**Background**

Makers of switchgear and control cabinets weld the long seams by hand, and the two sides of a cabinet seldom match. An integrator wants a robot workstation that arc welds sheet-metal cabinets on a roller conveyor. It will fit the station into one customer's roller line, and add the guards, welding sources and control cabinets itself.

**Goals**

- Take cabinets 450 to 700 mm wide, 600 to 1,000 mm long, up to 400 mm high and 80 kg.
- Weld the seams of both long sides in one clamping.
- Change to another width within 10 s, without tools.
- Any robot carries 8 kg at its tool flange and repeats within ±0.1 mm.
- MIG/MAG welding at 350 A, 60% duty.
- Factory cost near €70,000, without sources and guards.
- 40 workstations a year.

**Constraints**

- Roller tops 590 mm above the floor, to meet the customer's tracks.
- Floor space 6.3 × 4.6 m, without guards and cabinets.
- Tool flange to ISO 9409-1-40-4-M6; wire on 300 mm spools to ISO 544.
- Supply: 380 V three-phase, air at 6 bar. Indoors, with spatter and grinding dust.
- A robot can be exchanged with the customer's 250 kg hoist and stand in the same place again.
- Emergency stops on both long sides and at both ends, 600 mm or more above the floor, after ISO 13850.
- The maker is a machine builder with its own machining, welding, sheet-metal and paint shops. Its suppliers cover forgings, mouldings, extrusions, printed parts, gears, castings of every kind and standard drives.

The designer's answer:

## What the cabinet asks of the robots

The work stops against a blade whose face lies 343 mm past the middle of the station, so a 1,000 mm cabinet trails back to −657 mm. Its far corners set the reach. The height of its top, up to 990 mm, sets how high the shoulders stand.

| Choice | Taken | Rejected, and why |
|---|---|---|
| Robots | Two, one each side | One, as close as its pedestal allows (920 mm from the middle), has the far corners at √(1,270² + 500²) = 1,365 mm, with the wrist still to pass them. It also welds the sides in turn. |
| Mounting | Pedestals 630 mm high, shoulder at 1,150 mm | On the floor, the shoulder would lie at 520 mm, below the rollers. |
| Width setting | Two bars that close on the middle | With one fixed bar, the other side's seam moves 250 mm between widths instead of 125. |
| Bar drive | One servo, chains, three lead screws | A handwheel needs a person at each change; three servos cost more. |

Each arm has a 570 mm upper arm and a forearm 640 mm long, set 150 mm above the elbow. From the J1 axis to the wrist centre that gives 170 + 570 + √(640² + 150²) = 1,397 mm. The worst corner is the trailing one of a 450 mm cabinet, seen from the near arm. With the nozzle 30° below level, the wrist centre stands about 170 mm outside the seam and 400 mm above it. That is √(692² + 1,114²) = 1,311 mm from J1, where 1,374 mm is available with the torch at the cabinet's top.

## Torque, joint by joint

I estimate 15 kg for the upper arm, 28 for the elbow with its wire feeder, 11 for the forearm and 3 for the wrist. The 8 kg load is centred 80 mm in front of the flange.

- **J2**, stretched level: (15×0.29 + 28×0.6 + 11×0.97 + 3×1.27 + 8×1.42) × 9.81 = 460 N m. A 2 kW motor through 121:1 gives 6.37 × 121 × 0.8 = 616 N m.
- **J3** needs about 150 N m. The same motor type serves, and its reducer limits it to 245 N m.
- **J4 and J5**: 8 × 9.81 × 0.195 = 15.3 N m, plus 2 for the wrist. J4 gives 17.9 N m and J5 21.4. J4 is the tightest joint.

The wire spool stays on the turret. At the elbow, its 16 kg would take J2 to about 550 N m. The feeder sits on the elbow, close to the torch.

Cycloidal reducers drive J1 to J3, and strain-wave units the wrist. J1's spur gears come before the reducer, so their 0.12 mm of play shrinks to 0.12 / 69 / 31.5 × 1,397 = 0.08 mm at the wrist.

The pedestal column is 240 mm square tube with an 8 mm wall. At J2's peak of 1,849 N m it is stressed to 3 MPa, and tilts by M·L/(E·I) = 0.00005 rad, or 0.07 mm at full reach. Stiffness sizes it, not strength.

## A way through for cables and current

A motor on the J1 axis would block the middle, and the harness would have to swing outside through 340°. I put the motor 90 mm off the axis, on a hollow reducer. A fixed tube of 54 mm bore then takes the harness, and a lip seal on it closes the grease room.

Welding current runs in three flexible 25 mm² cores beside the leads. At 350 A and 60% duty they give off 350² × 0.6 × 0.0175 / 75 = 17 W a metre. Phenolic laminate parts feeder and torch from the arm. The current returns through two copper clamp pads, also insulated, so its way back doesn't lead through the frame.

Outside the arm, the harness loops past shoulder and elbow in limp woven conduits. The clamps' hoses drop between the rollers in steel tubes, to a tray under the bed.

## Holding thin sheet without a jig for each size

The bars open from 410 to 800 mm and are set 20 mm wider than the cabinet. Three far air clamps, which run out their full 15 mm at 6 bar, form the datum. Four near ones press at 3 bar, 377 N each. On every cabinet three of these push 1,131 N, against 0.3 × 80 × 9.81 = 235 N of friction on the rollers.

Three near pads face two far ones at every length. From 900 mm up, the rearmost pair of clamps holds the tail of the work, 525 mm behind the station's middle. Shorter work ends before it. With the last far pad alone, the near pads would turn such a cabinet square to the bar with only 377 × 0.15 = 57 N m, less than friction takes. So a second pair stands 200 mm behind the middle, where the near pads turn the cabinet about the last far one with 377 × (0.48 + 0.15) = 238 N m. Friction takes 235 × 0.57 = 134 N m of this, 0.57 m being the mean distance of a 900 × 700 mm floor from that pad. The controller leaves the idle pair drawn in. The last far pad takes at most 377 + 377 × 655/805 = 684 N and holds 754 N.

An emergency stop takes the current off the clamps' valves. They spring to the middle and vent both sides of each cylinder; valves that keep their last position would hold a caught hand. After the reset they stay in the middle until the controller calls them, so no pad presses unasked, and throttles in the supply fill the empty cylinders without a jolt. The work is then clamped anew.

The screws are Tr20×4. Their lead angle of 4° lies below the friction angle of about 6°, so the bars stay put without power. Profile rails beside the screws take the weight and the clamps' tilt.

One gearmotor drives 58 rollers by short chains from each to the next. Six short rollers on the near side run free. The opening between the short rollers holds the switches that slow the work before the stop.

## Eighty arms a year: what each piece is made of

Eighty sets of arm castings don't pay for dies, and welded links would need much more machining. Sand casting gives hollow links with room for cables. This choice, the shared motor types and the single bar servo serve the cost aim.

| Pieces | Material | Process | What it asks of the shape |
|---|---|---|---|
| Base, turret | cast iron | sand cast, milled | 1.5° draft, 3 mm stock on seats |
| Upper arm, elbow, forearm, wrist | aluminium A356 | sand cast on cores, milled | openings for core prints |
| Pedestals, bed frame | S235 | sawn or laser cut, welded | head plate milled flat after welding |
| Panels, guards, hoods | DC01 | laser cut, folded | bend reliefs |
| Trunnion, tool flange, cross shaft | C45 | turned | seats on one axis |
| Gear housing, J4 shaft, bearing cap | 6061-T6 | turned | round outlines |
| J1 pinion | 16MnCr5 | hobbed, case hardened | bore ground last |
| Rear cover, cable box, conduit clamps | PA12 | powder printed | slanted sockets cost nothing extra |
| Feeder plate, torch adapter | phenolic laminate | sawn or turned | earthed screws kept clear of live parts |

Iron goes where weight does no harm. Aluminium goes beyond J2, where each kilogram loads a motor.

Motors, reducers, bearings, belts, rollers, cylinders, feeder and torch are bought.

## Building it, and getting back in

The side rails go on loose, are drawn up to the roller axles and then tightened. This takes up the scatter of a 5.5 m welded frame. Each arm is built from the base up. Elbow, forearm and wrist are prepared on the bench.

The J1 motor lifts out through a window in the turret. An arm comes off by four M16 bolts and an eye bolt. Two dowels, one in a hole and one in a slot, put the next arm in the same place. A 4 mm gauge pin zeroes each axis.

## Check against the brief

| Target | Verdict |
|---|---|
| Cabinet widths and lengths | Met: 400 to 780 mm wide, and two far pads reach the work from 600 mm long up |
| Both long sides, 400 mm high | Reach met, 1,311 of 1,374 mm. Access beside the clamps, which stand 120 mm above the rollers, to be tested. A seam on the bottom edge is missed: the bars' tops lie 26 mm above the rollers and 10 mm off the work, and the nozzle's tip is 16 mm wide. For such seams the bars must stand further off, with longer clamp strokes; the buyer has yet to say how low his lie. |
| 80 kg cabinet | Side push met, 1,131 against 235 N. Turning it square is met too, 238 against 134 N m just under 900 mm long. The roller drive is to be tested, and so is the torch's way past the pair of clamps 200 mm behind the station's middle |
| Width change in 10 s | Met: the full 195 mm a side at 40 mm/s takes 5 s |
| 8 kg payload | To be tested: with the load on the flange's axis and 80 mm ahead, J4 needs 17.3 of its 17.9 N m, and the wrist's mass is an estimate. If it is heavier, J4 needs a 100:1 reducer, for 22.4 N m |
| ±0.1 mm | To be tested: J1's gears alone leave 0.08 mm at the wrist. The reducers' lost motion must first be added; if the sum is too large, J1 needs gears without play and, where that isn't enough, the joints need reducers with less lost motion |
| 350 A, 60% | To be tested: the torch is rated for 350 A and the sockets for 400 A, but the cables' warmth in the arm is open, and must be worked out from the 17 W a metre before release |
| Rollers at 590 mm | Met: axles at 560 mm plus 30 mm of radius, on levelling feet |
| Floor 6.3 × 4.6 m | Met: 5.68 × 4.10 m with the arms parked |
| Flange, spool, supplies | Flange met, with four M6 on a 40 mm circle, and spool met, with room for 300 × 103 mm. The servos run on 220 V, which the control cabinets must make from the 380 V. Whether 5.5 of the 6 bar are left behind the air filter is to be tested |
| Spatter and grinding dust | To be tested. The lead screws lie open under the work; bellows for them aren't in the model yet |
| Exchange with 250 kg hoist | Arm estimated at 180 kg; to be weighed |
| Emergency stops at 600 mm | Met: all four heads are at 609 mm or more, on raised brackets. Set straight into the end rail, the infeed button would lie at 524 mm; its bracket costs 35 mm of length |
| €70,000 | Not costed; the parts list has to be priced first |
| 40 a year | Suits these processes |

Weak spots that stay open:

- Below about 5.5 bar the last far pad gives way. If the supply falls short, the near clamps must be set to 2.5 bar, which loads that pad with 570 N.
- Only J1 has a hard stop; the controller limits the other axes. It must also keep hood and torch cable clear in J3's last 10 to 30° backward. Unless the integrator confirms these limits as safety-rated, J2 and J3 need hard stops too.
- Turning J5 turns J6's input, which the controller corrects.

One is for the integrator's risk assessment: a clamp valve that sticks keeps its pad pressed after an emergency stop, until someone opens the hand dump valve. If that is too much risk, the cell needs an electric dump valve as well.

design.py (build123d, millimetres) builds the pieces and their assembly, and ends with product, the parts list, where each made piece names the folder of its shop programs. Part 1 of 7:

FILE: design.py
"""Twin-arm cabinet welding workstation: two six-axis MIG arms on pedestals, either side of a roller conveyor with a clamping station."""

import math
from bisect import bisect
from collections import namedtuple
from functools import cache
from itertools import accumulate

from build123d import *


# ---------------------------------------------------------------- places and patterns

WAYS = {"+X": (1, 0, 0), "-X": (-1, 0, 0), "+Y": (0, 1, 0), "-Y": (0, -1, 0), "+Z": (0, 0, 1), "-Z": (0, 0, -1)}
LOW, HIGH = (Align.CENTER, Align.CENTER, Align.MIN), (Align.CENTER, Align.CENTER, Align.MAX)
HERE = Location()


def at(x=0, y=0, z=0, way="+Z"):
    """A place on a face; its own z points out of the metal, along way."""
    return Plane((x, y, z), x_dir=(0, 1, 0) if "X" in way else (1, 0, 0), z_dir=WAYS[way]).location


def ring(place, circle, count, first=0):
    return around(place, circle, [first + 360 * k / count for k in range(count)])


def around(place, circle, angles):
    return [place * Rot(0, 0, angle) * Pos(circle / 2, 0, 0) for angle in angles]


def corners(place, width, height):
    return [place * Pos(i * width / 2, j * height / 2) for i in (-1, 1) for j in (-1, 1)]


def pair(place, width=0, height=0):
    return [place * Pos(i * width / 2, i * height / 2) for i in (-1, 1)]


def lifted(places, by):
    return [place * Pos(0, 0, by) for place in places]


def flipped(places, by=0):
    """The same holes, met from the other side of a wall."""
    return [place * Pos(0, 0, by) * Rot(180, 0, 0) for place in places]


def into(place, by=0):
    """Against the place's own z, as the end of a lead runs."""
    return place * Pos(0, 0, by) * Rot(180, 0, 0)


def moved(to, places):
    return [to * place for place in places]


# ---------------------------------------------------------------- machined features

PITCH = {3: 0.5, 4: 0.7, 5: 0.8, 6: 1, 8: 1.25, 10: 1.5, 12: 1.75, 16: 2}
TAP_DRILL = {3: 2.5, 4: 3.3, 5: 4.2, 6: 5, 8: 6.8, 10: 8.5, 12: 10.2, 16: 14}
CLEAR = {3: 3.4, 4: 4.5, 5: 5.5, 6: 6.6, 8: 9, 10: 11, 12: 13.5, 16: 18}
SINK = {4: 8, 5: 10, 6: 11, 8: 15, 10: 18}  # counterbores for ISO 4762 heads
FLAT_HEAD = {6: 13.44}  # ISO 10642
GAUGE_PIN = 4  # each axis is zeroed by a gauge that enters a hole in each of its two links, in the upright pose
LEAD_IN = 0.5  # chamfer of every spigot, seat and shaft end
EDGE_BREAK = 0.4  # of a plate's cut edges
DRILLED_TO_SIZE = 11  # on the lathe; larger holes are bored
SLIP = 0.04  # a spigot or journal is this much under its seat
PRESS, SMALL_PRESS = 0.01, 0.006  # and a bearing ring sits this much tight; on a shaft under 10, that much
NIP, NIP_PLACE = 0.3, 0.05  # a clamp stands this far off its face, so that it bears on the ring; its spigot and the ring's seat are held this close
STOCK = 3  # machining allowance on castings
DRAFT = 1.5
RUN_OUT = 3  # pitches of drilled hole beyond a blind thread

Facing = namedtuple("Facing", "place width height stock", defaults=(STOCK,))
Bore = namedtuple("Bore", "place d depth cored fit", defaults=(0, False))
Pocket = namedtuple("Pocket", "place width height radius depth")
Undercut = namedtuple("Undercut", "place outside d width")  # the back of a flange
Drilled = namedtuple("Drilled", "places d depth")
Sunk = namedtuple("Sunk", "places d depth")
Reamed = namedtuple("Reamed", "places d depth")
Gauged = namedtuple("Gauged", "places d depth")  # blind and reamed, for a pin of the zeroing gauge
Countersunk = namedtuple("Countersunk", "places m depth")
Tapped = namedtuple("Tapped", "places m depth through fine", defaults=(False, 0))  # fine: the pitch, where it isn't the coarse one
Turning = namedtuple("Turning", "outside inside edge", defaults=((), LEAD_IN))  # (diameter, length) steps from z = 0 up, and the outside's chamfer


def thread_of(f):
    """The tap drill and the pitch of a tapped hole."""
    return (f.m - f.fine, f.fine) if f.fine else (TAP_DRILL[f.m], PITCH[f.m])


def machine(*features):
    """Cuts the features from the piece that is being built."""
    for f in features:
        if isinstance(f, Facing):
            with Locations(f.place):
                Box(f.width, f.height, f.stock + 1, align=LOW, mode=Mode.SUBTRACT)
        elif isinstance(f, Bore):
            edge = LEAD_IN if f.fit else 0.0
            wall = [(f.d + 2 * edge, 0), (f.d, -edge)] if f.fit else [(f.d, 0)]
            add(f.place * spun([(0, 0), *wall, (f.d, -f.depth), (0, -f.depth)]), mode=Mode.SUBTRACT)
        elif isinstance(f, Pocket):
            with BuildSketch(f.place) as mouth:
                RectangleRounded(f.width, f.height, f.radius)
            extrude(mouth.sketch, -f.depth, mode=Mode.SUBTRACT)
        elif isinstance(f, Undercut):
            add(f.place * spun([(f.d, 0), (f.outside + 2, 0), (f.outside + 2, -f.width), (f.d, -f.width)]), mode=Mode.SUBTRACT)
        elif isinstance(f, Tapped):
            core, pitch = thread_of(f)
            end = f.depth + RUN_OUT * pitch
            floor = [(0, -f.depth)] if f.through else [(core, -f.depth), (core, -end), (0, -end)]
            with Locations(*f.places):
                add(spun([(0, 0), (f.m, 0), (f.m, -f.depth), *floor]), mode=Mode.SUBTRACT)
        elif isinstance(f, Gauged):
            with Locations(*f.places):
                add(spun([(0, 0), (f.d, 0), (f.d, -f.depth), (0, -f.depth - 0.3 * f.d)]), mode=Mode.SUBTRACT)
        elif isinstance(f, Countersunk):
            mouth, hole = FLAT_HEAD[f.m], CLEAR[f.m]
            with Locations(*f.places):
                add(spun([(0, 0), (mouth, 0), (hole, (hole - mouth) / 2), (hole, -f.depth), (0, -f.depth)]), mode=Mode.SUBTRACT)
        else:
            with Locations(*f.places):
                Cylinder(f.d / 2, f.depth, align=HIGH, mode=Mode.SUBTRACT)


def threads(*features):
    """The tapped holes of a bought part."""
    return [{"male": False, "d": f.m, "pitch": thread_of(f)[1], "from": tuple(p.position), "to": tuple((p * Pos(0, 0, -f.depth)).position)}
            for f in features if isinstance(f, Tapped) for p in f.places]


# ---------------------------------------------------------------- basic shapes


def spun(outline):
    """A solid of revolution about z, from (diameter, z) corners."""
    with BuildPart() as solid:
        with BuildSketch(Plane.XZ) as half:
            Polygon(*[(d / 2, z) for d, z in outline], align=None)
        revolve(half.sketch, Axis.Z)
    return solid.part


def stepped(steps, side, edge=LEAD_IN):
    """(diameter, z) corners along the outside (side 1) or the bore (side -1), each standing edge with its lead-in."""
    line, z = [], 0
    for k, (d, length) in enumerate(steps):
        for end, way, neighbour in ((z, 1, k - 1), (z + length, -1, k + 1)):
            step = side * (d - steps[neighbour][0]) if 0 <= neighbour < len(steps) else math.inf
            corner = [(d - side * 2 * edge, end), (d, end + way * edge)] if d and step > 2 * edge and (side > 0 or d > DRILLED_TO_SIZE or step == math.inf) else [(d, end)]
            line += corner[::way]
        z += length
    return line


def turned(piece):
    length = sum(step[1] for step in piece.outside)
    return spun(stepped(piece.outside, 1, piece.edge) + stepped(piece.inside or [(0, length)], -1)[::-1])


def rod(place, d, length, mode=Mode.ADD):
    with Locations(place):
        Cylinder(d / 2, length, align=LOW, mode=mode)


def block(xs, ys, zs, mode=Mode.ADD):
    with Locations((min(xs), min(ys), min(zs))):
        Box(*(abs(b - a) for a, b in (xs, ys, zs)), align=Align.MIN, mode=mode)


def outline(place, points, radius=0):
    """A polygon with rounded corners."""
    area = sum(a[0] * b[1] - a[1] * b[0] for a, b in zip(points, [*points[1:], points[0]]))
    with BuildSketch() as sketch:
        Polygon(*(points if area > 0 else points[::-1]), align=None)
        if radius:
            fillet(sketch.vertices(), radius)
    return place * sketch.sketch


def oblong(place, width, height, radius):
    with BuildSketch() as sketch:
        RectangleRounded(width, height, radius)
    return place * sketch.sketch


def drafted(sketch, ahead, behind=0):
    """A prism that narrows both ways from the parting, on which the sketch lies."""
    with BuildPart() as prism:
        for length in (ahead, -behind):
            if length:
                extrude(sketch, length, taper=DRAFT)
    return prism.part


def finished(stock, cuts):
    with BuildPart() as piece:
        add(stock)
        machine(*cuts)
    return piece.part


def plate(sketch, thickness, cuts=()):
    with BuildPart() as piece:
        extrude(sketch, thickness)
        machine(*cuts)
    return piece.part


def captive(d, length, play):
    return [(0, -length), (d + play, -length), (d + play, -14 - play), (d + 8 + play, -14 - play), (d + 8 + play, -6 + play), (d + play, -6 + play), (d + play, 0)]


def sloped(place, first, last):
    """A slab between two faces across the place's x, which lean in both ways from the parting: what is left of a shape inside it can be drawn."""
    return drafted(outline(place, [(first, -300), (last, -300), (last, 300), (first, 300)]), 200, 200)


def lean(length):
    return length * math.tan(math.radians(DRAFT))


def folded(points, thickness, radius):
    """The section of a bent sheet, which lies to the left of its outer or inner line."""
    legs = [(Vector(b) - Vector(a)).normalized() for a, b in zip(points, points[1:])]
    lefts = [Vector(-leg.Y, leg.X) for leg in legs]
    shifts = [lefts[0], *((a + b) / (1 + a.dot(b)) for a, b in zip(lefts, lefts[1:])), lefts[-1]]
    other = [Vector(p) + shift * thickness for p, shift in zip(points, shifts)]
    with BuildSketch() as sketch:
        Polygon(*points, *[(p.X, p.Y) for p in other[::-1]], align=None)
        for k in range(1, len(points) - 1):
            inner, outer = (other[k], points[k]) if legs[k - 1].cross(legs[k]).Z > 0 else (points[k], other[k])
            fillet(sketch.vertices().sort_by_distance(inner)[0], radius)
            fillet(sketch.vertices().sort_by_distance(outer)[0], radius + thickness)
    return sketch.sketch


# ---------------------------------------------------------------- lofted bodies


def cross_section(x, y0, y1, z0, z1, n, mid, slope):
    """The outline across X at x: y0 to y1 wide at height mid, z0 to z1 high. n: 2 an ellipse, 6 nearly square. Both halves lean in from mid by slope, the draft."""
    y, half, edges = (y0 + y1) / 2, (y1 - y0) / 2, []
    for high in (z1 - mid, z0 - mid):
        tilt = min(slope * abs(high), 0.6 * half)
        turns = [k * math.pi / 400 for k in range(401)]
        rise = [abs(math.sin(t)) ** (2 / n) if 0 < k < 400 else 0 for k, t in enumerate(turns)]
        fine = [Vector(x, y + (half - tilt * r) * math.copysign(abs(math.cos(t)) ** (2 / n), math.cos(t)), mid + high * r) for t, r in zip(turns, rise)]
        run = [0, *accumulate((b - a).length for a, b in zip(fine, fine[1:]))]
        spots = [(bisect(run, s := run[-1] * k / 12) - 1, s) for k in range(1, 12)]
        points = [fine[0], *(fine[i] + (fine[i + 1] - fine[i]) * ((s - run[i]) / (run[i + 1] - run[i])) for i, s in spots), fine[-1]]
        ways = [Vector(0, -tilt, way * high).normalized() * (run[-1] / 12) for way in (1, -1)]
        edges.append(Edge.make_spline(points, ways, parameters=list(range(13)), scale=False))
    return Wire(edges)


def rounded(row, depth, how):
    """Rows that close an end over depth: a barrel about "y", or "flat" with an edge of that radius."""
    x, y0, y1, z0, z1, n, mid = row
    out = []
    for f in (0.12, 0.2, 0.3, 0.4, 0.5, 0.6, 0.7, 0.8, 0.87, 0.93, 0.97, 0.99, 1):
        fz, edge = (f, 0) if how == "y" else (1, abs(depth) * (1 - f))
        out.append((x + depth * (1 - math.sqrt(1 - f * f)), y0 + edge, y1 - edge, mid + (z0 - mid) * fz + edge, mid + (z1 - mid) * fz - edge, n, mid))
    return out


def even(rows):
    """Rows at even steps, on curves that pass through the given ones and never overshoot them."""
    steps = [math.hypot(b[0] - a[0], max(abs(v - u) for u, v in zip(a[1:5], b[1:5]))) for a, b in zip(rows, rows[1:])]
    rates = [[(v - u) / h for u, v in zip(a, b)] for a, b, h in zip(rows, rows[1:], steps)]
    slopes = [rates[0], *([2 * p * q / (p + q) if p * q > 0 else 0 for p, q in zip(a, b)] for a, b in zip(rates, rates[1:])), rates[-1]]
    out, count = [], min(max(round(sum(steps) / 15), 20), 40)
    for i in range(count):
        s, k = i * sum(steps) / (count - 1), 0
        while k < len(steps) - 1 and s > steps[k]:
            s, k = s - steps[k], k + 1
        t, h = s / steps[k], steps[k]
        out.append([(1 + 2 * t) * (1 - t) ** 2 * a + t * (1 - t) ** 2 * h * p + t * t * (3 - 2 * t) * b + t * t * (t - 1) * h * q
                    for a, b, p, q in zip(rows[k], rows[k + 1], slopes[k], slopes[k + 1])])
    return out


def body(rows, mid=0, wall=0, start=None, end=None, draft=DRAFT, plane=Plane.XY):
    """A smooth solid along X through rows (x, y0, y1, z0, z1, n), parted at z = mid; with wall, the room inside it.
    start, end: (depth, how) rounds that end; without, it is cut square and a room runs 1 past it."""
    rows = [(*row, mid) for row in rows]
    if wall:
        near = [(rows[max(k - 1, 0)], rows[min(k + 1, len(rows) - 1)]) for k in range(len(rows))]
        rows = [(r[0], *(r[i] + wall * math.hypot(1, (b[i] - a[i]) / (b[0] - a[0])) * (1 if i % 2 else -1) for i in range(1, 5)), *r[5:]) for r, (a, b) in zip(rows, near)]
    for way, how in ((1, start), (-1, end)):
        first, rest = (rows[0], rows[1:]) if way > 0 else (rows[-1], rows[-2::-1])
        first = (first[0] + way * (wall if how else -bool(wall)), *first[1:])
        rows = ((rounded(first, way * max(how[0] - wall, 1), how[1]) if how else [first]) + rest)[::way]
    rows = even(rows)
    near = [(rows[max(k - 1, 0)], rows[min(k + 1, len(rows) - 1)]) for k in range(len(rows))]
    steep = [min(math.hypot(1, max(abs(b[1] - a[1]), abs(b[2] - a[2])) / (b[0] - a[0])), 4) for a, b in near]
    return Solid.make_loft([plane * cross_section(*row, math.tan(math.radians(draft)) * s) for row, s in zip(rows, steep)])


UPRIGHT = Plane((0, 0, 0), x_dir=(0, 0, 1), z_dir=(0, 1, 0))  # rows of (z, x0, x1, y0, y1, n), parted across y
SIDE = at(way="-Y")  # sketches of (x, z)

# ---------------------------------------------------------------- standard parts

CAP_HEAD = {3: 5.5, 4: 7, 5: 8.5, 6: 10, 8: 13, 10: 16, 12: 18, 16: 24}  # ISO 4762
BUTTON_HEAD = {4: (7.6, 2.2), 5: (9.5, 2.75), 6: (10.5, 3.3), 8: (14, 4.4)}  # ISO 7380
CAP, BUTTON, GRUB, FLUSH = "ISO4762", "ISO7380", "ISO4026", "ISO10642"
Bearing = namedtuple("Bearing", "bore outside width")
Seal = namedtuple("Seal", "shaft outside width")
RUNNING = 0.1  # play on diameter between the fixed and the moving part of a bought unit


@cache
def make_screw(standard, m, length):
    tip = min(0.12 * m, 0.6)
    if standard == CAP:
        top, key, head = m, 0.75 * m, [(CAP_HEAD[m], 0), (CAP_HEAD[m], 0.9 * m), (CAP_HEAD[m] - 0.18 * m, m)]
    elif standard == BUTTON:
        d, top = BUTTON_HEAD[m]
        key, head = 0.6 * m, [(d, 0), (d, 0.15 * top), (0.9 * d, 0.4 * top), (0.42 * d, top)]
    else:
        top, key, head = 0, 0.5 * m, [(FLAT_HEAD[m], 0)] if standard == FLUSH else []
    neck = (m - FLAT_HEAD[m]) / 2 if standard == FLUSH else 0
    with BuildPart() as screw:
        add(spun([(0, -length), (m - 2 * tip, -length), (m, tip - length), (m, neck), *head, (0, top)]))
        with BuildSketch(at(z=top)):
            RegularPolygon(key / 2, 6, major_radius=False)
        extrude(amount=-0.55 * (top or m), mode=Mode.SUBTRACT)
    return screw.part


@cache
def make_dowel(d, length):
    return spun([(0, 0), (0.8 * d, 0), (d, 0.1 * d), (d, length - 0.1 * d), (0.8 * d, length), (0, length)])


WASHER_T = 1.6  # ISO 7089, M6 and M8
NUT = {5: (8, 4.7), 8: (13, 6.8), 16: (24, 14.8)}  # ISO 4032: across flats, height


@cache
def make_washer(m):
    return spun([(m + 0.4, 0), (2 * m, 0), (2 * m, WASHER_T), (m + 0.4, WASHER_T)])


@cache
def make_nut(m):
    flats, height = NUT[m]
    with BuildPart() as nut:
        with BuildSketch():
            RegularPolygon(flats / 2, 6, major_radius=False)
            Circle(m / 2, mode=Mode.SUBTRACT)
        extrude(amount=height)
        add(spun([(0, 0), (flats - 0.2, 0), (1.2 * flats, 0.06 * flats), (1.2 * flats, height - 0.06 * flats), (flats - 0.2, height), (0, height)]), mode=Mode.INTERSECT)
    return nut.part


LOCK_T, LUG_T, LUG_L = 0.7, 0.8, 16  # an M6 earth point: serrated washer DIN 6798 A, ring lug DIN 46234
LUG_END = at(LUG_L, 0, 2.5, "+X")


@cache
def make_lock_washer():
    """Its teeth are drawn flat"""
    return spun([(6.4, 0), (11, 0), (11, LOCK_T), (6.4, LOCK_T)])


@cache
def make_earth_lug():
    with BuildPart() as lug:
        with BuildSketch():
            Circle(5.5)
            Rectangle(LUG_L, 4, align=(Align.MIN, Align.CENTER))
            Circle(3.25, mode=Mode.SUBTRACT)
        extrude(amount=LUG_T)
        rod(LUG_END * Pos(0, 0, -8), 4.8, 8)
    return lug.part


def raceway(size, play):
    race, groove = size.bore + 0.32 * (size.outside - size.bore) + play, 0.15 * (size.outside - size.bore)
    return [(race, 0), (race, 0.3 * size.width), (race + groove, 0.5 * size.width), (race, 0.7 * size.width), (race, size.width)]


@cache
def make_inner_ring(size):
    return spun([(size.bore, 0.3), (size.bore + 0.6, 0), *raceway(size, 0), (size.bore + 0.6, size.width), (size.bore, size.width - 0.3)])


@cache
def make_outer_ring(size):
    return spun([(size.outside - 0.6, 0), (size.outside, 0.3), (size.outside, size.width - 0.3), (size.outside - 0.6, size.width), *raceway(size, RUNNING)[::-1]])


def make_lip_seal(size):
    return spun([(size.shaft + 2, 0), (size.outside, 0), (size.outside, size.width), (size.outside - 3, size.width), (size.outside - 3, 2), (size.shaft + 5, 2),
                 (size.shaft + 4, size.width - 2), (size.shaft, size.width - 2), (size.shaft, size.width - 3)])


Grommet = namedtuple("Grommet", "hole bore")
LARGE_GROMMET, SMALL_GROMMET = Grommet(24, 18), Grommet(14, 8.5)


def make_grommet(size):
    return spun([(size.bore, -8), (size.hole - 1, -8), (size.hole, -7), (size.hole, 0), (size.hole + 4, 0), (size.hole + 3, 2), (size.bore, 2)])


@cache
def make_o_ring(bore, cord):
    with BuildPart() as o_ring:
        Torus((bore + cord) / 2, cord / 2)
    return o_ring.part


# ---------------------------------------------------------------- servo motors, with brake and absolute encoder; the shaft points along +z from the flange

Servo = namedtuple("Servo", "square flange stator brake encoder spigot pilot circle m shaft reach torque")
WAIST_SERVO = Servo(100, 10, 80, 32, 38, 95, 3, 115, 8, 19, 38, 3.18)  # 1 kW, 100 frame
ARM_SERVO = Servo(130, 12, 106, 38, 38, 110, 5, 145, 8, 22, 55, 6.37)  # 2 kW, 130 frame
WRIST_SERVO = Servo(40, 5, 52, 24, 20, 30, 2.5, 46, 4, 8, 25, 0.32)  # 100 W, 40 frame
PEAK = 3  # times a servo's rated torque
KEY_W, KEY_PROUD, KEY_L, KEY_PLAY = 6, 2.5, 18, 0.3  # DIN 6885 key of the 19 and 22 shafts
FLAT = 0.5  # depth of the flat on an 8 shaft
O_CORD, O_GROOVE = 2, (2.7, 1.6)  # O-ring cord; its groove's width and depth


def servo_holes(servo, place=HERE):
    """On the flange's face: four, or two on the small frame."""
    return ring(place, servo.circle, 4 if servo.m > 4 else 2, 45)


def servo_shell(servo, top, length):
    """A length of the square housing, its corners relieved for the screws."""
    with BuildPart() as shell:
        with BuildSketch(at(z=top)):
            RectangleRounded(servo.square, servo.square, servo.square / 10)
            with PolarLocations(servo.circle / 2 + servo.m / 2, 4, 45):
                Circle(CAP_HEAD[servo.m] / 2 + servo.m, mode=Mode.SUBTRACT)
                Rectangle(servo.square / 2, CAP_HEAD[servo.m] + 2 * servo.m + 1, align=(Align.MIN, Align.CENTER), mode=Mode.SUBTRACT)
            if servo is ARM_SERVO:  # cooling grooves
                with PolarLocations(servo.square / 2, 4), GridLocations(1, 22, 1, 3):
                    Rectangle(5, 6, mode=Mode.SUBTRACT)
        extrude(amount=-length)
    return shell.part


def rotor_outline(servo, play):
    core, back = 0.5 * servo.square + 10 * play, servo.stator + servo.brake
    return [(0, -back), (servo.shaft + play, -back), (servo.shaft + play, 8 - servo.stator - play), (core, 8 - servo.stator - play),
            (core, -servo.flange - 4 + play), (servo.shaft + play, -servo.flange - 4 + play)]


@cache
def make_stator(servo):
    with BuildPart() as stator:
        with BuildSketch():
            RectangleRounded(servo.square, servo.square, servo.square / 12)
        extrude(amount=-servo.flange)
        add(servo_shell(servo, -servo.flange, servo.stator - servo.flange))
        add(turned(Turning([(servo.spigot - SLIP, servo.pilot)])))
        add(spun([*rotor_outline(servo, RUNNING), (servo.shaft + RUNNING, servo.pilot), (0, servo.pilot)]), mode=Mode.SUBTRACT)
        machine(Drilled(servo_holes(servo), CLEAR[servo.m], servo.flange))
        if servo is ARM_SERVO:
            add(o_groove(MOTOR_O_RING, 0, -1), mode=Mode.SUBTRACT)
        rod(servo_plug(servo, "power"), servo.square / 4, servo_plug_size(servo))
    return stator.part


def servo_plug_size(servo):
    return servo.square / 10


def servo_plug(servo, lead):
    """The foot of the power or the encoder plug, on the motor's +x side."""
    if lead == "power":
        return at(servo.square / 2 - 3, 0, -servo.stator + servo.square / 5, "+X")
    return at(0.36 * servo.square, 0, -servo.stator - servo.brake - 0.35 * servo.encoder, "+X")


@cache
def make_rotor(servo):
    with BuildPart() as rotor:
        add(spun([*rotor_outline(servo, 0), (servo.shaft, servo.reach - LEAD_IN), (servo.shaft - 2 * LEAD_IN, servo.reach), (0, servo.reach)]))
        if servo is WRIST_SERVO:
            block((servo.shaft / 2 - FLAT, servo.shaft), (-4, 4), (servo.pilot + 1.5, servo.reach), Mode.SUBTRACT)
        else:
            block((0, servo.shaft / 2 + KEY_PROUD), (-KEY_W / 2, KEY_W / 2), (servo.reach - KEY_L - 1, servo.reach - 1))
        machine(*rotor_taps(servo))
    return rotor.part


def rotor_taps(servo):
    return [Tapped([at(z=servo.reach)], 6, 14)] if servo is ARM_SERVO else []


@cache
def make_brake(servo):
    with BuildPart() as brake:
        add(servo_shell(servo, -servo.stator, servo.brake))
        rod(at(z=-servo.stator, way="-Z"), servo.shaft + 1, servo.brake, Mode.SUBTRACT)
    return brake.part


@cache
def make_encoder(servo):
    top, d = -servo.stator - servo.brake, servo.square * (0.98 if servo is ARM_SERVO else 0.88)
    with BuildPart() as encoder:
        if servo is ARM_SERVO:  # an end shield with four screw bosses, and a smaller cap on it
            add(spun([(0, top), (d, top), (d - 2, top - 22), (d - 10, top - 26), (92, top - 26), (88, top - servo.encoder), (0, top - servo.encoder)]))
            fillet(encoder.edges().sort_by(Axis.Z)[0], 6)
            for place in around(at(z=top, way="-Z"), d - 4, (60, 120, 240, 300)):
                add(place * spun([(0, 0), (14, 0), (14, 14), (7, 14), (7, 18), (0, 18)]))
        else:
            add(spun([(0, top), (d, top), (0.94 * d, top - servo.encoder), (0, top - servo.encoder)]))
            fillet(encoder.edges().sort_by(Axis.Z)[0], servo.encoder / 3)
        rod(at(z=top, way="-Z"), 0.7 * d, 2, Mode.SUBTRACT)
        rod(servo_plug(servo, "encoder"), servo.square / 6, 0.2 * servo.square)
    return encoder.part


def o_groove(bore, face, way):
    """The groove of an O-ring in the face at z = face, sunk along way."""
    middle, (width, depth) = bore + O_CORD, O_GROOVE
    return spun([(middle - width, face), (middle + width, face), (middle + width, face + way * depth), (middle - width, face + way * depth)])


MOTOR_O_RING = 116

# ---------------------------------------------------------------- reducers: z = 0 is the flange's face on the input side, and the output looks along +z

Reducer = namedtuple("Reducer", "flange_d flange body_d inner outer hub proud case_circle case_count case_m hub_circle hub_count hub_m bore")
# Outsides are those of the stock sizes; the outputs' bolts are evenly spaced
WAIST_REDUCER = Reducer(222, 22, 182, 14, 24, 150, 8, 204, 8, 8, 120, 6, 10, 66)  # hollow cycloidal, size 50C
SHOULDER_REDUCER = Reducer(189, 20, 160, 34, 14, 118, 6, 174, 16, 8, 100, 16, 8, 40)  # cycloidal, size 80N
ELBOW_REDUCER = Reducer(133, 16, 113, 30, 10, 86, 6, 123, 16, 5, 68, 8, 8, 30)  # cycloidal, size 25N
ROLL_REDUCER = Reducer(79, 8, 62, 12, 16, 46, 6, 71, 6, 4, 27, 6, 5, 40)  # strain wave, size 17
BEND_REDUCER = Reducer(76, 5, 60, 0, 21, 44, 4, 68, 6, 4, 27, 6, 4, 34)  # strain wave, size 17, flat, with input shaft
TWIST_REDUCER = Reducer(73, 7, 56, 18, 9, 48, 2, 65, 6, 4, 17, 6, 4, 34)  # strain wave, size 14, with input shaft
STRAIN_WAVE = (ROLL_REDUCER, BEND_REDUCER, TWIST_REDUCER)
INPUT_BOSS = {BEND_REDUCER: (20, 1.5), TWIST_REDUCER: (30, 42)}  # diameter and length of the input shaft's bearing boss
INPUT_SHAFT = 8
HUB_O_RING = {WAIST_REDUCER: 74, SHOULDER_REDUCER: 70, ELBOW_REDUCER: 44}  # inside the bolt circle, so that no hole passes it by
CASE_O_RING = {WAIST_REDUCER: 186, SHOULDER_REDUCER: 155, ELBOW_REDUCER: 108}  # J1: in the flange's face; J2 and J3: on the floor of the seat


def output_face(reducer):
    return reducer.flange + reducer.outer + reducer.proud


def case_holes(reducer, place=HERE):
    return ring(place, reducer.case_circle, reducer.case_count, 180 / reducer.case_count)


def hub_holes(reducer, place=HERE):
    """On the output's face."""
    return ring(place * Pos(0, 0, output_face(reducer)), reducer.hub_circle, reducer.hub_count, 180 / reducer.hub_count)


def hub_taps(reducer):
    return Tapped(hub_holes(reducer), reducer.hub_m, 2 * reducer.hub_m)


def main_bearing(reducer, play):
    top = reducer.flange + reducer.outer
    return [(reducer.hub + play, top), (reducer.hub + play, top - 1), (reducer.hub + play + 5, top - 4), (reducer.hub + play, top - 7)]


@cache
def make_reducer_case(r):
    top, d = r.flange + r.outer, r.body_d - SLIP
    with BuildPart() as case:
        steps = [(d, r.inner), (r.flange_d, r.flange), (d, r.outer)]
        add(Pos(0, 0, -r.inner) * turned(Turning([step for step in steps if step[1]])))
        floor = 4 - r.inner if r in INPUT_BOSS else -r.inner
        add(spun([(0, top), *main_bearing(r, RUNNING), (r.hub + RUNNING, floor), (0, floor)]), mode=Mode.SUBTRACT)
        if r in INPUT_BOSS:
            rod(at(z=-r.inner, way="-Z"), *INPUT_BOSS[r])
            rod(at(z=floor, way="-Z"), INPUT_SHAFT + RUNNING, INPUT_BOSS[r][1] + 4, Mode.SUBTRACT)
        if r is WAIST_REDUCER:
            add(o_groove(CASE_O_RING[r], 0, 1), mode=Mode.SUBTRACT)
        machine(Drilled(lifted(case_holes(r), r.flange), CLEAR[r.case_m], r.flange))
    return case.part


@cache
def make_reducer_output(r):
    face, back = output_face(r), 4.5 - r.inner if r in INPUT_BOSS else -r.inner
    with BuildPart() as output:
        add(spun([(0, face), (r.hub - SLIP - 2 * LEAD_IN, face), (r.hub - SLIP, face - LEAD_IN), *main_bearing(r, -SLIP), (r.hub - SLIP, back), (0, back)]))
        if r in STRAIN_WAVE:  # the flexspline's cup
            rod(at(z=back), r.bore + RUNNING, WAVE + 4, Mode.SUBTRACT)
        else:
            rod(at(z=back), r.bore + RUNNING, face - back, Mode.SUBTRACT)
            add(o_groove(HUB_O_RING[r], face, -1), mode=Mode.SUBTRACT)
        if r is WAIST_REDUCER:
            rod(at(z=back), CENTRE_HUB + RUNNING, CENTRE_HUB_L + RUNNING, Mode.SUBTRACT)
        machine(hub_taps(r))
    return output.part


WAVE = 9  # width of a wave generator


def make_wave_generator(r, shaft):
    """With its own input shaft, which stands this far out behind the case."""
    back, boss = 4 - r.inner + RUNNING, r.inner + INPUT_BOSS[r][1]
    with BuildPart() as generator:
        rod(at(z=back), r.bore, WAVE)
        rod(at(z=back, way="-Z"), INPUT_SHAFT, back + boss + shaft)
        block((INPUT_SHAFT / 2 - FLAT, INPUT_SHAFT), (-4, 4), (-boss - shaft, -boss - 1), Mode.SUBTRACT)
    return generator.part


def keyway(shaft, bottom, top):
    block((0, shaft / 2 + KEY_PROUD + KEY_PLAY), (-KEY_W / 2, KEY_W / 2), (bottom, top), Mode.SUBTRACT)


SUN_L = 26


def make_input_gear(r, motor_face):
    """The sleeve on the motor's keyed shaft, with the sun gear that enters the reducer."""
    start, tip = ARM_SERVO.reach - 32 - motor_face, ARM_SERVO.reach - motor_face
    with BuildPart() as gear:
        add(Pos(0, 0, start) * turned(Turning([(42, -r.inner - 1 - start), (r.bore, SUN_L)])))
        rod(at(z=start), CLEAR[6], 100, Mode.SUBTRACT)
        rod(at(z=start), ARM_SERVO.shaft, tip - start, Mode.SUBTRACT)
        keyway(ARM_SERVO.shaft, start, tip)
    return gear.part


# ---------------------------------------------------------------- gears, pulleys and belts

MODULE, PINION_TEETH, CENTRE_TEETH, GEAR_W, BACKLASH = 2, 21, 69, 14, 0.12
CENTRE_HUB, CENTRE_HUB_L = 78, 10
MITRE_MODULE, MITRE_TEETH, MITRE_FACE, MITRE_BACK, MITRE_HUB = 1.25, 20, 5, 23, 20
BELT_PITCH, PULLEY_TEETH, BELT_W, BELT_T, PULLEY_W = 3, 24, 9, 1.3, 13  # HTD 3M
PULLEY_D = round(BELT_PITCH * PULLEY_TEETH / math.pi - 0.76, 2)


def flank(module, teeth, backlash):
    """(radius, half angle) along one involute flank of 20 degrees, from root to tip."""
    pitch, pressure = module * teeth / 2, math.radians(20)
    base, half = pitch * math.cos(pressure), (math.pi * module - backlash) / (4 * pitch) + math.tan(pressure) - pressure
    low, radii = max(base, pitch - 1.25 * module), []
    for k in range(5):
        radius = low + (pitch + module - low) * (k / 4) ** 1.4
        roll = math.acos(base / radius)
        radii.append((radius, half - math.tan(roll) + roll))
    return pitch - 1.25 * module, radii


def spur_outline(module, teeth, backlash):
    root, side = flank(module, teeth, backlash)
    polar = lambda radius, angle: (radius * math.cos(angle), radius * math.sin(angle))
    with BuildSketch() as sketch:
        with BuildLine():
            for k in range(teeth):
                middle, step = 2 * math.pi * k / teeth, 2 * math.pi / teeth
                for way in (-1, 1):
                    Spline(*[polar(radius, middle + way * half) for radius, half in side])
                    if side[0][0] > root + 0.01:
                        Line(polar(root, middle + way * side[0][1]), polar(side[0][0], middle + way * side[0][1]))
                Line(polar(side[-1][0], middle - side[-1][1]), polar(side[-1][0], middle + side[-1][1]))
                Line(polar(root, middle + side[0][1]), polar(root, middle + step - side[0][1]))
        make_face()
    return sketch.sketch


PINION = Turning([(MODULE * (PINION_TEETH + 2), GEAR_W + 2), (34, 18)], [(WAIST_SERVO.shaft, GEAR_W + 20)])
PINION_TAP = Tapped([at(0, 17, 26, "+Y")], 6, 9, True)


def make_waist_pinion():
    with BuildPart() as pinion:
        add(turned(PINION))
        with BuildSketch():
            Circle(MODULE * PINION_TEETH)
            add(spur_outline(MODULE, PINION_TEETH, BACKLASH), mode=Mode.SUBTRACT)
        extrude(amount=GEAR_W + 2, mode=Mode.SUBTRACT)
        keyway(WAIST_SERVO.shaft, 0, GEAR_W + 20)
        machine(PINION_TAP)
    return pinion.part


def make_centre_gear():
    with BuildPart() as gear:
        extrude(spur_outline(MODULE, CENTRE_TEETH, BACKLASH), GEAR_W)
        rod(at(way="-Z"), CENTRE_HUB, CENTRE_HUB_L + GEAR_GAP)
        rod(at(z=GEAR_W), CENTRE_BEARING.bore + 5, 1)
        rod(at(z=GEAR_W), CENTRE_BEARING.bore + PRESS, 1 + CENTRE_BEARING.width)
        rod(at(z=-20), CABLE_TUBE_D + 2, 60, Mode.SUBTRACT)
    return gear.part


MITRE_TAP = Tapped([at(MITRE_HUB / 2, 0, MITRE_BACK - 4.5, "+X")], 4, MITRE_HUB / 2 - 3, True)


@cache
def make_mitre_gear():
    """The cones meet at the origin, and the hub's back lies at z = MITRE_BACK."""
    pitch, half = MITRE_MODULE * MITRE_TEETH / 2, math.sqrt(0.5)
    cone = pitch / half
    root, side = flank(MITRE_MODULE, MITRE_TEETH / half, 0.3)
    side = [(root - 0.3, side[0][1]), side[1], side[3], side[4]]
    on_back = lambda radius, angle: Vector(radius * half * math.cos(angle / half), radius * half * math.sin(angle / half), 2 * pitch - radius * half)
    heel = [on_back(radius, way * angle) for way in (-1, 1) for radius, angle in side[::-way]]
    toe, foot = 1 - MITRE_FACE / cone, on_back(root, 0)
    with BuildPart() as gear:
        add(spun([(0, toe * foot.Z), (2 * toe * foot.X, toe * foot.Z), (2 * foot.X, foot.Z), (MITRE_HUB, 2 * pitch - MITRE_HUB / 2), (MITRE_HUB, MITRE_BACK - 0.5),
                  (11, MITRE_BACK - 0.5), (11, MITRE_BACK), (0, MITRE_BACK)]))
        level = [Vector(p.X, p.Y, 2 * pitch - p.X) * 0.99 for p in heel]
        tooth = Solid.make_loft([Wire.make_polygon([p * scale for p in level]) for scale in (1, toe + 0.02)], ruled=True)
        with PolarLocations(0, MITRE_TEETH):
            add(tooth)
        rod(HERE, INPUT_SHAFT, MITRE_BACK, Mode.SUBTRACT)
        machine(MITRE_TAP)
    return gear.part


PULLEY_TAP = Tapped([at(PULLEY_D / 2, 0, PULLEY_W / 2, "+X")], 4, PULLEY_D / 2 - 3, True)


@cache
def make_pulley():
    with BuildPart() as pulley:
        with BuildSketch():
            Circle(PULLEY_D / 2)
            with PolarLocations(PULLEY_D / 2 - 0.3, PULLEY_TEETH):
                Circle(0.9, mode=Mode.SUBTRACT)
        extrude(amount=PULLEY_W)
        for z in (0, PULLEY_W - 1):
            rod(at(z=z), PULLEY_D + 5, 1)
        rod(HERE, INPUT_SHAFT, PULLEY_W, Mode.SUBTRACT)
        machine(PULLEY_TAP)
    return pulley.part


def make_loop(span, wheel, thickness, width):
    """A belt round two equal wheels, at the origin and at x = span; its teeth are left off"""
    with BuildPart() as loop:
        with BuildSketch(), Locations((span / 2, 0)):
            SlotCenterToCenter(span, wheel + 2 * thickness)
            SlotCenterToCenter(span, wheel, mode=Mode.SUBTRACT)
        extrude(amount=width / 2, both=True)
    return loop.part


# ================================================================ the arm. x forward, y to its left, z up, as it stands upright

SHOULDER_X, SHOULDER_Z = 170, 520  # J2 from the middle of the foot
UPPER_ARM = 570  # J2 to J3
ELBOW_RISE = 150  # J3 to the forearm's axis
FOREARM = 640  # along that axis to the wrist centre
FLANGE_X = 115  # wrist centre to the tool flange

# ---------------------------------------------------------------- base

FOOT_L, FOOT_W, FOOT_T, FOOT_BOLTS, FOOT_SEAT = 370, 340, 28, 300, 26
BASE_D, BASE_H, BASE_WALL = 332, 233, 10
BOX_BACK, BOX_W, BOX_H, BOX_WALL = -275, 216, 203, 10
DECK_LOW, DECK_TOP = 110, 136
WAIST_Z = 186  # seat of the J1 reducer's flange
WAIST_AT = at(z=WAIST_Z, way="-Z")
HUB_Z = WAIST_Z - output_face(WAIST_REDUCER)
CABLE_TUBE_D, CABLE_TUBE_BORE, TUBE_FLANGE = 60, 54, (88, 4)
STOP_X, STOP_L, STOP_W, STOP_H, STOP_SEAT = -194, 44, 24, 25, BOX_H + 4  # the turret's lug meets it 2 degrees past J1's limit
FOOT_HOLES = corners(at(z=FOOT_SEAT), FOOT_BOLTS, FOOT_BOLTS)
DOWEL_D, DOWEL_X, DOWEL_Y = 10, FOOT_BOLTS + 20, 230
FOOT_DOWELS = pair(at(way="-Z"), DOWEL_X, DOWEL_Y)
DOWEL_SLOT_L, DOWEL_SLOT_DEPTH = 14, 16  # the first dowel places the base; the second only squares it, in a slot that points at the first
DOWEL_SLOT_AT = FOOT_DOWELS[1] * Rot(0, 0, math.degrees(math.atan2(DOWEL_Y, DOWEL_X)))
PLATE_AT = at(BOX_BACK, 0, BOX_H / 2, "-X") * Rot(0, 0, 180)  # its own x runs to the arm's right, its y up
PLATE_W, PLATE_H, PLATE_T = 206, 200, 4
PLATE_HOLES = corners(HERE, 192, 186)
STOP_HOLES = pair(at(STOP_X, 0, STOP_SEAT), 22)
WAIST_HUB_SEAT = DECK_LOW + 2
DECK_DRAINS = Drilled(ring(at(z=DECK_TOP), 230, 4, 45), CLEAR[8], DECK_TOP - DECK_LOW)  # they also hold the casting on the mill

BASE_CUTS = [
    Facing(at(-45, way="-Z"), 480, 360),
    Bore(at(z=DECK_LOW, way="-Z"), 146, WAIST_HUB_SEAT - DECK_LOW, 40),
    Drilled(flipped(FOOT_HOLES, -FOOT_SEAT), CLEAR[16], FOOT_T),
    Reamed(FOOT_DOWELS[:1], DOWEL_D, FOOT_T),
    Pocket(DOWEL_SLOT_AT, DOWEL_SLOT_L, DOWEL_D + SLIP, 4.5, DOWEL_SLOT_DEPTH),
    Facing(at(z=BASE_H), 330, 330),
    Bore(at(z=DECK_TOP), WAIST_REDUCER.hub, DECK_TOP - HUB_Z, 40, True),
    Bore(at(z=HUB_Z), TUBE_FLANGE[0], TUBE_FLANGE[1], 40, True),
    Bore(at(z=HUB_Z - TUBE_FLANGE[1]), CABLE_TUBE_BORE, HUB_Z - TUBE_FLANGE[1] - WAIST_HUB_SEAT, 40),
    Drilled(flipped(hub_holes(WAIST_REDUCER, WAIST_AT)), CLEAR[10], HUB_Z - WAIST_HUB_SEAT),
    Sunk(lifted(FOOT_HOLES, FOOT_T - FOOT_SEAT), 30, FOOT_T - FOOT_SEAT),
    Pocket(at(STOP_X, 0, STOP_SEAT + STOCK), STOP_L + 8, STOP_W + 0.1, 4.5, STOCK),
    Tapped(STOP_HOLES, 8, 15, True),
]
EARTH_AT = at(-163.2, 0, (DECK_LOW + DECK_TOP) / 2, "-X")  # on the wall behind the connectors
HARNESS_Z, HARNESS_D, HARNESS_CLAMP_AT = 58, 29, at(-100, 0, DECK_LOW, "-Z")
HARNESS_HOLES, HARNESS_SEAT = pair(HERE, 0, 66), 18
SideLead = namedtuple("SideLead", "d radius angle")  # the leads of J1 and J2 lie round the trunk
SIDE_LEADS = J1_POWER, J1_SIGNAL, J2_POWER, J2_SIGNAL = [SideLead(d, 20, angle) for d, angle in ((9, 70), (5, 30), (10, 235), (5, 200))]
BASE_TAPS = [Tapped(moved(PLATE_AT, PLATE_HOLES), 5, 10), Tapped([EARTH_AT], 6, 12), Tapped(moved(HARNESS_CLAMP_AT, HARNESS_HOLES), 6, 14)]
WAIST_ZERO_Z = 225
BASE_ZERO = Gauged([at(161, 0, WAIST_ZERO_Z, "+X")], GAUGE_PIN, 6)


@cache
def connector_box():
    """It runs on past the plate's face, as the print of the core that forms this face."""
    with BuildPart() as box:
        back, side = BOX_BACK - 40, BOX_W / 2 + 3
        add(drafted(outline(at(z=-STOCK), [(back, -side), (-80, -side), (-80, side), (back, side)]), BOX_H + STOCK))
        fillet(box.faces().sort_by(Axis.Z)[-1].edges().filter_by(Axis.X), 6)
    return box.part


@cache
def base_outside():
    with BuildPart() as base:
        add(drafted(oblong(at(z=-STOCK), FOOT_L, FOOT_W, 20), FOOT_T + STOCK))
        top = BASE_H + STOCK
        add(spun([(0, -STOCK), (BASE_D, -STOCK), (BASE_D - 2 * lean(top + STOCK), top), (0, top)]))
        add(connector_box())
        add(drafted(oblong(at(STOP_X + 6, 0, BOX_H - 2), STOP_L + 32, STOP_W + 16, 6), STOP_SEAT + STOCK - BOX_H + 2))
        mouth = BASE_D - 2 * lean(top + STOCK) - 2 * BASE_WALL + 4
        with BuildPart(mode=Mode.SUBTRACT) as well:
            add(spun([(0, DECK_TOP), (mouth - 2 * lean(top - DECK_TOP), DECK_TOP), (mouth, top), (0, top)]))
            fillet(well.edges().sort_by(Axis.Z)[0], 6)
    return base.part


@cache
def base_core():
    """The room under the deck and the tunnel to the connectors, with their prints."""
    with BuildPart() as core:
        d = BASE_D - 2 * BASE_WALL
        add(spun([(0, -35), (d - 2 * lean(32), -35), (d, -STOCK), (d - 2 * lean(DECK_LOW + STOCK), DECK_LOW), (0, DECK_LOW)]))
        fillet(core.edges().sort_by(Axis.Z)[-1], 6)
        add(spun([(0, DECK_LOW), (42, DECK_LOW), (40, DECK_TOP + 15), (0, DECK_TOP + 15)]))
        add(split(connector_box(), Plane.YZ.offset(BOX_BACK), Keep.BOTTOM, Mode.PRIVATE))
        with BuildPart():  # the tunnel
            extrude(oblong(at(BOX_BACK, 0, BOX_H / 2, "+X"), BOX_W - 2 * BOX_WALL - 4, BOX_H - 2 * BOX_WALL, 22), 170)
            add(spun([(0, DECK_LOW - 1), (BASE_D - 5, DECK_LOW - 1), (BASE_D - 10, BOX_H), (0, BOX_H)]), mode=Mode.SUBTRACT)
    return core.part


def make_base():
    with BuildPart() as base:
        add(base_outside())
        add(base_core(), mode=Mode.SUBTRACT)
        machine(DECK_DRAINS, *BASE_CUTS, *BASE_TAPS, BASE_ZERO)
    return base.part


def make_harness_clamp():
    """It keeps the twist of J1 off the sockets: its split rubber insert grips the trunk, and each lead beside it in a hole of its own."""
    middle = DECK_LOW - HARNESS_Z
    mouth = at(-15, 0, middle, "+X")
    with BuildPart() as clamp:
        extrude(oblong(HERE, 30, 86, 6), middle + 33)
        rod(mouth, HARNESS_D, 30, Mode.SUBTRACT)
        for lead in SIDE_LEADS:
            rod(mouth * Rot(0, 0, lead.angle) * Pos(0, -lead.radius), lead.d, 30, Mode.SUBTRACT)
        machine(Drilled(lifted(HARNESS_HOLES, HARNESS_SEAT), CLEAR[6], HARNESS_SEAT), Sunk(lifted(HARNESS_HOLES, HARNESS_SEAT + 70), SINK[6], 70))
    return clamp.part


STOP_BLOCK_CUTS = [Drilled(pair(at(z=STOP_H), 22), CLEAR[8], STOP_H), Sunk(pair(at(z=STOP_H), 22), SINK[8], 9)]


def make_stop_block():
    with BuildPart() as stop:
        Box(STOP_L, STOP_W, STOP_H, align=LOW)
        machine(*STOP_BLOCK_CUTS)
    return stop.part


CABLE_TUBE = Turning([(TUBE_FLANGE[0] - SLIP, TUBE_FLANGE[1]), (CABLE_TUBE_D, 107)], [(CABLE_TUBE_BORE, TUBE_FLANGE[1] + 107)])


def make_cable_tube():
    return turned(CABLE_TUBE)


# the connector plate: two size 16 B sockets, a socket for the welding current, a round one for the feeder, and a gas fitting
SOCKET_AT = [Pos(-16, -20, PLATE_T), Pos(42, -20, PLATE_T)]
SOCKET_CUT, SOCKET_HOLES, SOCKET_INSERT = (35, 86), (32, 103), (34, 78)
HEAVY_POLES, HEAVY_Y = 6, 26  # the motor socket's 40 A contacts, in two rows at its lower end
ROUND_AT, ROUND_CUT, ROUND_HOLES = Pos(66, 62, PLATE_T), 22, 27
WELD_AT, WELD_CUT, WELD_HOLES, WELD_FRONT, WELD_BACK = Pos(-63, 60, PLATE_T), 31, 35, 36, 34
GAS_AT, GAS_STUD = Pos(16, 56, PLATE_T), 12
BOARD_AT, BOARD_SIZE, BOARD_HOLES, BOARD_T, STANDOFF = Pos(-65, -22, 0) * Rot(180, 0, 0), (46, 92), (38, 84), 1.6, 10
SOCKET_TAPS = [hole for place in SOCKET_AT for hole in corners(place, *SOCKET_HOLES)]
ROUND_TAPS = pair(WELD_AT, WELD_HOLES, WELD_HOLES) + pair(ROUND_AT, ROUND_HOLES, ROUND_HOLES)
BOARD_HOLE, BOARD_PLUG, HOLDER_PEGS = 3.2, (0, -38), [(0, 27.25), (-12, -19.23)]  # pegs of a Keystone 2460 cell holder
BOARD_TAPS = corners(BOARD_AT, *BOARD_HOLES)
CONNECTOR_PLATE_CUTS = [Tapped(SOCKET_TAPS + ROUND_TAPS, 4, PLATE_T, True), Tapped(flipped(BOARD_TAPS, -PLATE_T), 3, PLATE_T, True)]


def connector_plate_outline():
    with BuildSketch() as sketch:
        RectangleRounded(PLATE_W, PLATE_H, 6)
        with Locations(*PLATE_HOLES):
            Circle(CLEAR[5] / 2, mode=Mode.SUBTRACT)
        with Locations(*lifted(SOCKET_AT, -PLATE_T)):
            RectangleRounded(*SOCKET_CUT, 3, mode=Mode.SUBTRACT)
        for place, d in ((WELD_AT, WELD_CUT), (ROUND_AT, ROUND_CUT), (GAS_AT, CLEAR[8])):
            with Locations(place * Pos(0, 0, -PLATE_T)):
                Circle(d / 2, mode=Mode.SUBTRACT)
    return sketch.sketch


def make_connector_plate():
    with BuildPart() as plate:
        extrude(connector_plate_outline(), PLATE_T)
        machine(*CONNECTOR_PLATE_CUTS)
    return plate.part


def make_socket_housing():
    length = SOCKET_HOLES[1] - 10
    with BuildPart() as housing:
        extrude(oblong(HERE, 43, length + 20, 4), 4)
        extrude(oblong(HERE, 43, length, 5), 26)
        for side in (-1, 1):  # the locking bows stand open
            pivot, grip = (side * (length / 2 - 14), 16), (side * (length / 2 + 17), 30)
            for x in (-23.5, 21.5):
                with BuildSketch(at(x, way="+X")) as cheek:
                    SlotCenterPoint((Vector(pivot) + Vector(grip)) / 2, grip, 9)
                extrude(cheek.sketch, 2)
            rod(at(-22, *grip, "+X"), 6, 44)
            rod(at(-25, *pivot, "+X"), 5, 50)
        with Locations(at(z=-1)):
            Box(*SOCKET_INSERT, 40, align=LOW, mode=Mode.SUBTRACT)
        machine(Drilled(corners(at(z=4), *SOCKET_HOLES), CLEAR[4], 4))
    return housing.part


def make_socket_insert(heavy):
    with BuildPart() as insert:
        with Locations(at(z=-PLATE_T - 10)):
            Box(*SOCKET_INSERT, PLATE_T + 40, align=LOW)
        with Locations(at(0, 12 if heavy else 0, 30)), GridLocations(5, 7, 6 if heavy else 4, 6 if heavy else 10):
            Box(3, 3, 8, align=HIGH, mode=Mode.SUBTRACT)
        if heavy:
            with Locations(at(0, -HEAVY_Y, 30)), GridLocations(10, 11, HEAVY_POLES // 2, 2):
                Cylinder(3.5, 8, align=HIGH, mode=Mode.SUBTRACT)
    return insert.part


def make_round_socket():
    with BuildPart() as socket:
        extrude(oblong(HERE, 36, 36, 4), 3)
        add(Pos(0, 0, -PLATE_T - 10) * turned(Turning([(ROUND_CUT - 0.4, PLATE_T + 12), (26, 20)], [(0, PLATE_T + 20), (20, 12)])))
        machine(Drilled(pair(at(z=3), ROUND_HOLES, ROUND_HOLES), CLEAR[4], 3))
    return socket.part

def make_welding_inlet():
    """A 50-70 socket to IEC 60974-12 for a 13 mm pin, in an insulating shell that also covers the cores' screw terminal behind the plate."""
    with BuildPart() as socket:
        extrude(oblong(HERE, 44, 44, 4), 3)
        add(Pos(0, 0, -WELD_BACK) * turned(Turning([(WELD_CUT - 0.4, WELD_BACK), (38, WELD_FRONT)])))
        machine(Sunk([at(z=WELD_FRONT)], 31, 8), Sunk([at(z=WELD_FRONT)], 13, 30), Drilled(pair(at(z=3), WELD_HOLES, WELD_HOLES), CLEAR[4], 3))
    return socket.part


def make_gas_fitting():
    with BuildPart() as fitting:
        with BuildSketch():
            RegularPolygon(7, 6, major_radius=False)
        extrude(amount=8)
        add(Pos(0, 0, -GAS_STUD) * turned(Turning([(8, GAS_STUD + 2), (12, 32)])))
        rod(at(z=-GAS_STUD), 4, GAS_STUD + 34, Mode.SUBTRACT)
    return fitting.part


STANDOFF_TAP = Tapped([at(z=STANDOFF)], 3, 6)


def make_standoff():
    with BuildPart() as standoff:
        with BuildSketch():
            RegularPolygon(2.75, 6, major_radius=False)
        extrude(amount=STANDOFF)
        rod(at(way="-Z"), 3, PLATE_T)
        machine(STANDOFF_TAP)
    return standoff.part


def make_battery_board():
    with BuildPart() as board:
        Box(*BOARD_SIZE, BOARD_T, align=LOW)
        machine(Drilled(corners(at(z=BOARD_T), *BOARD_HOLES), BOARD_HOLE, BOARD_T), Drilled([at(x, y, BOARD_T) for x, y in HOLDER_PEGS], 2.64, BOARD_T))
    return board.part


# ---------------------------------------------------------------- J1: the gear housing between reducer and turret

WAIST_MOTOR_X = -MODULE * (PINION_TEETH + CENTRE_TEETH) / 2
WAIST_TOP = 240  # the housing's top, where motor and turret sit
GEAR_GAP = 3
GEAR_Z = WAIST_Z + WAIST_REDUCER.inner + GEAR_GAP
CENTRE_BEARING = Bearing(70, 90, 10)  # 6814
WAIST_SEAL = Seal(CABLE_TUBE_D, 80, 8)
CENTRE_BEARING_Z = GEAR_Z + GEAR_W + 1
BEARING_RELIEF = (85, 1.5)  # the shoulder bears on the outer ring only, and stands this far off the turning inner ring
SEAL_SHOULDER, SEAL_SINK = (77, 2), 0.5  # the seal goes in last, from above: until then an anvil passes its shoulder, and backs the inner ring while the centre gear is pressed in
WAIST_MOTOR_AT = at(WAIST_MOTOR_X, 0, WAIST_TOP, "-Z") * Rot(0, 0, 90)
HOUSING_D, HOUSING_FLANGE, HOUSING_H = 292, 14, WAIST_TOP - WAIST_Z
TURRET_BOLTS = around(at(z=WAIST_TOP, way="-Z"), 272, (-140, -100, -60, -20, 20, 60, 100, 140))
GEAR_HOUSING_AT = Pos(0, 0, WAIST_Z)
GEAR_HOUSING = Turning([(252, HOUSING_H - HOUSING_FLANGE), (HOUSING_D - SLIP, HOUSING_FLANGE)],
                       [(WAIST_REDUCER.body_d, WAIST_REDUCER.inner + 1), (148, GEAR_W + GEAR_GAP), (CENTRE_BEARING.outside - PRESS, CENTRE_BEARING.width),
                        BEARING_RELIEF, SEAL_SHOULDER, (WAIST_SEAL.outside, WAIST_SEAL.width + SEAL_SINK)])
WAIST_MOTOR_HOLES, HOUSING_HOLES = servo_holes(WAIST_SERVO, at(WAIST_MOTOR_X, 0, HOUSING_H)), flipped(moved(Pos(0, 0, -WAIST_Z), TURRET_BOLTS))
WAIST_PLUGS = Tapped(pair(at(-34, 0, HOUSING_H), 0, 84), 8, 22, True)  # grease inlet and outlet, under the turret's window
GEAR_HOUSING_CUTS = [
    Bore(at(WAIST_MOTOR_X, 0, HOUSING_H), WAIST_SERVO.spigot, WAIST_SERVO.pilot + 0.5, 0, True),
    Bore(at(WAIST_MOTOR_X, 0, HOUSING_H - WAIST_SERVO.pilot - 0.5), 52, 37),
    Tapped(WAIST_MOTOR_HOLES[1:3], 8, HOUSING_FLANGE, True),
    Tapped(WAIST_MOTOR_HOLES[::3], 8, HOUSING_FLANGE),
    WAIST_PLUGS,
    Drilled(HOUSING_HOLES, CLEAR[8], HOUSING_FLANGE),
    Tapped(case_holes(WAIST_REDUCER, at(way="-Z")), 8, 16),
]


def make_gear_housing():
    with BuildPart() as housing:
        add(turned(GEAR_HOUSING))
        machine(*GEAR_HOUSING_CUTS)
    return housing.part


# ---------------------------------------------------------------- turret

RIM_D, RIM_LOW, RIM_TOP = 364, 236, 262
TURRET_WALL, TURRET_MOUTH = 8, 236
TURRET_ROWS = [(250, -172, 170, -170, 148, 2.1), (300, -172, 164, -164, 147, 2.2), (345, -171, 154, -146, 145, 2.4),
               (372, -160, 146, -116, 138, 2.7), (405, -114, 138, -78, 120, 3.1), (450, -58, 125, -72, 92, 3.5)]
NECK = [(20, 250), (160, 250), (168, 320), (236, 450), (170, 520), (76, 520), (20, 430)]
NECK_ROOM = [(32, 270), (150, 270), (158, 324), (200, 404), (120, 420), (60, 470), (32, 424)]
SHOULDER_D, SHOULDER_FACE, SHOULDER_MOTOR_Y = 216, -78, 30
SHOULDER_AT = at(SHOULDER_X, SHOULDER_FACE, SHOULDER_Z, "-Y")
SHOULDER_MOTOR_AT = at(SHOULDER_X, SHOULDER_MOTOR_Y, SHOULDER_Z, "-Y") * Rot(0, 0, -90)
WINDOW_AT = Plane((-104, 0, 412), x_dir=(0, 1, 0), z_dir=(-math.sin(math.radians(38)), 0, math.cos(math.radians(38))))
WINDOW_W, WINDOW_L = 116, 112
HATCH_X, HATCH_W = (-144, -29), 122  # the window opens straight up this far: the J1 motor lifts out, and its screws and the grease plugs are reached
WINDOW_RIBS, WINDOW_RIBS_Y = [(-156, 340), (-160, 368), (-52, 452), (-40, 420)], 76  # a rib each side of the window
TURRET_RIB, TURRET_RIB_X, TURRET_RIB_T = [(-60, 290), (-125, 290), (-125, 350), (-60, 425)], 116, 20  # and one under the hub, on the right
DIAMOND_X, DIAMOND_Z, DIAMOND, DIAMOND_Y = 35, 340, 116, -185
DIAMOND_AT = at(DIAMOND_X, DIAMOND_Y, DIAMOND_Z, "-Y") * Rot(0, 0, 45)
DIAMOND_HOLES = corners(HERE, 96, 96)
TURRET_GLAND_AT = DIAMOND_AT * at(DIAMOND / 2 + 3, 0, -30, "+X")
GLAND_HOLES, GLAND_BORE = 62, 34
SPOOL_Y, SPOOL_HOLES = 150, [(-66, 312), (24, 312), (-66, 372), (24, 372)]
EYE_AT = at(-16, -58, 464)
LUG_LOW, LUG_W = 214, 24
BUFFER_X, BUFFER_W = SHOULDER_X - 22, 32
LUG_HOLES = Drilled([at(183, -BUFFER_W / 2, WAIST_ZERO_Z, "-Y"), at(BUFFER_X, -BUFFER_W / 2, SHOULDER_Z + SHOULDER_D / 2 + 15, "-Y")], CLEAR[6], BUFFER_W)  # they hold the casting on the mill
NECK_Y = (-70, 24)
SHOULDER_LEAD_AT = at(168, NECK_Y[1], 390, "+Y")  # way of the J2 motor's leads

TURRET_CUTS = [
    Facing(at(184, 0, LUG_LOW, "-Z"), 36, 50),
    Bore(at(z=RIM_LOW - 2 * STOCK, way="-Z"), HOUSING_D + 26, 2 * STOCK, TURRET_MOUTH),
    Bore(at(z=RIM_LOW, way="-Z"), HOUSING_D, WAIST_TOP - RIM_LOW, TURRET_MOUTH, True),
    Tapped(TURRET_BOLTS, 8, 13),
    Bore(SHOULDER_AT * Pos(0, 0, STOCK + 1), SHOULDER_D + 6, STOCK + 1, 150),
    Bore(SHOULDER_AT, SHOULDER_REDUCER.body_d, SHOULDER_REDUCER.inner + O_GROOVE[1], 150, True),
    Tapped(case_holes(SHOULDER_REDUCER, SHOULDER_AT), 8, 18),
    Facing(DIAMOND_AT, 122, 122),
    Tapped(moved(DIAMOND_AT, DIAMOND_HOLES), 5, 10),
    Facing(at(SHOULDER_X, SHOULDER_MOTOR_Y, SHOULDER_Z, "+Y"), 140, 140),
    Bore(at(SHOULDER_X, SHOULDER_MOTOR_Y, SHOULDER_Z, "+Y"), ARM_SERVO.spigot, ARM_SERVO.pilot + 1, 80, True),
    Tapped(flipped(servo_holes(ARM_SERVO, SHOULDER_MOTOR_AT)), 8, 15),
    Facing(at(-21, SPOOL_Y, 342, "+Y"), 132, 100),
    Tapped([at(x, SPOOL_Y, z, "+Y") for x, z in SPOOL_HOLES], 8, 12),
    Drilled([SHOULDER_LEAD_AT], LARGE_GROMMET.hole, 20),
    Pocket(EYE_AT * at(0, -20, 9, "-Y"), 58, 18, 6.5, 37),
    Pocket(DIAMOND_AT * Pos(DIAMOND / 2 + 3 + 12, 0), 24, 104, 8.5, 58),
]
SHOULDER_OUTLET = at(SHOULDER_X + SHOULDER_D / 2, -20, SHOULDER_Z, "+X")  # for grease
TURRET_HOLES = [Tapped([EYE_AT], 12, 23), Tapped([SHOULDER_OUTLET], 8, 12), Drilled([SHOULDER_OUTLET], TAP_DRILL[8], 34),
                Drilled([TURRET_GLAND_AT], GLAND_BORE, 16), Tapped(pair(TURRET_GLAND_AT, GLAND_HOLES), 5, 14, True)]
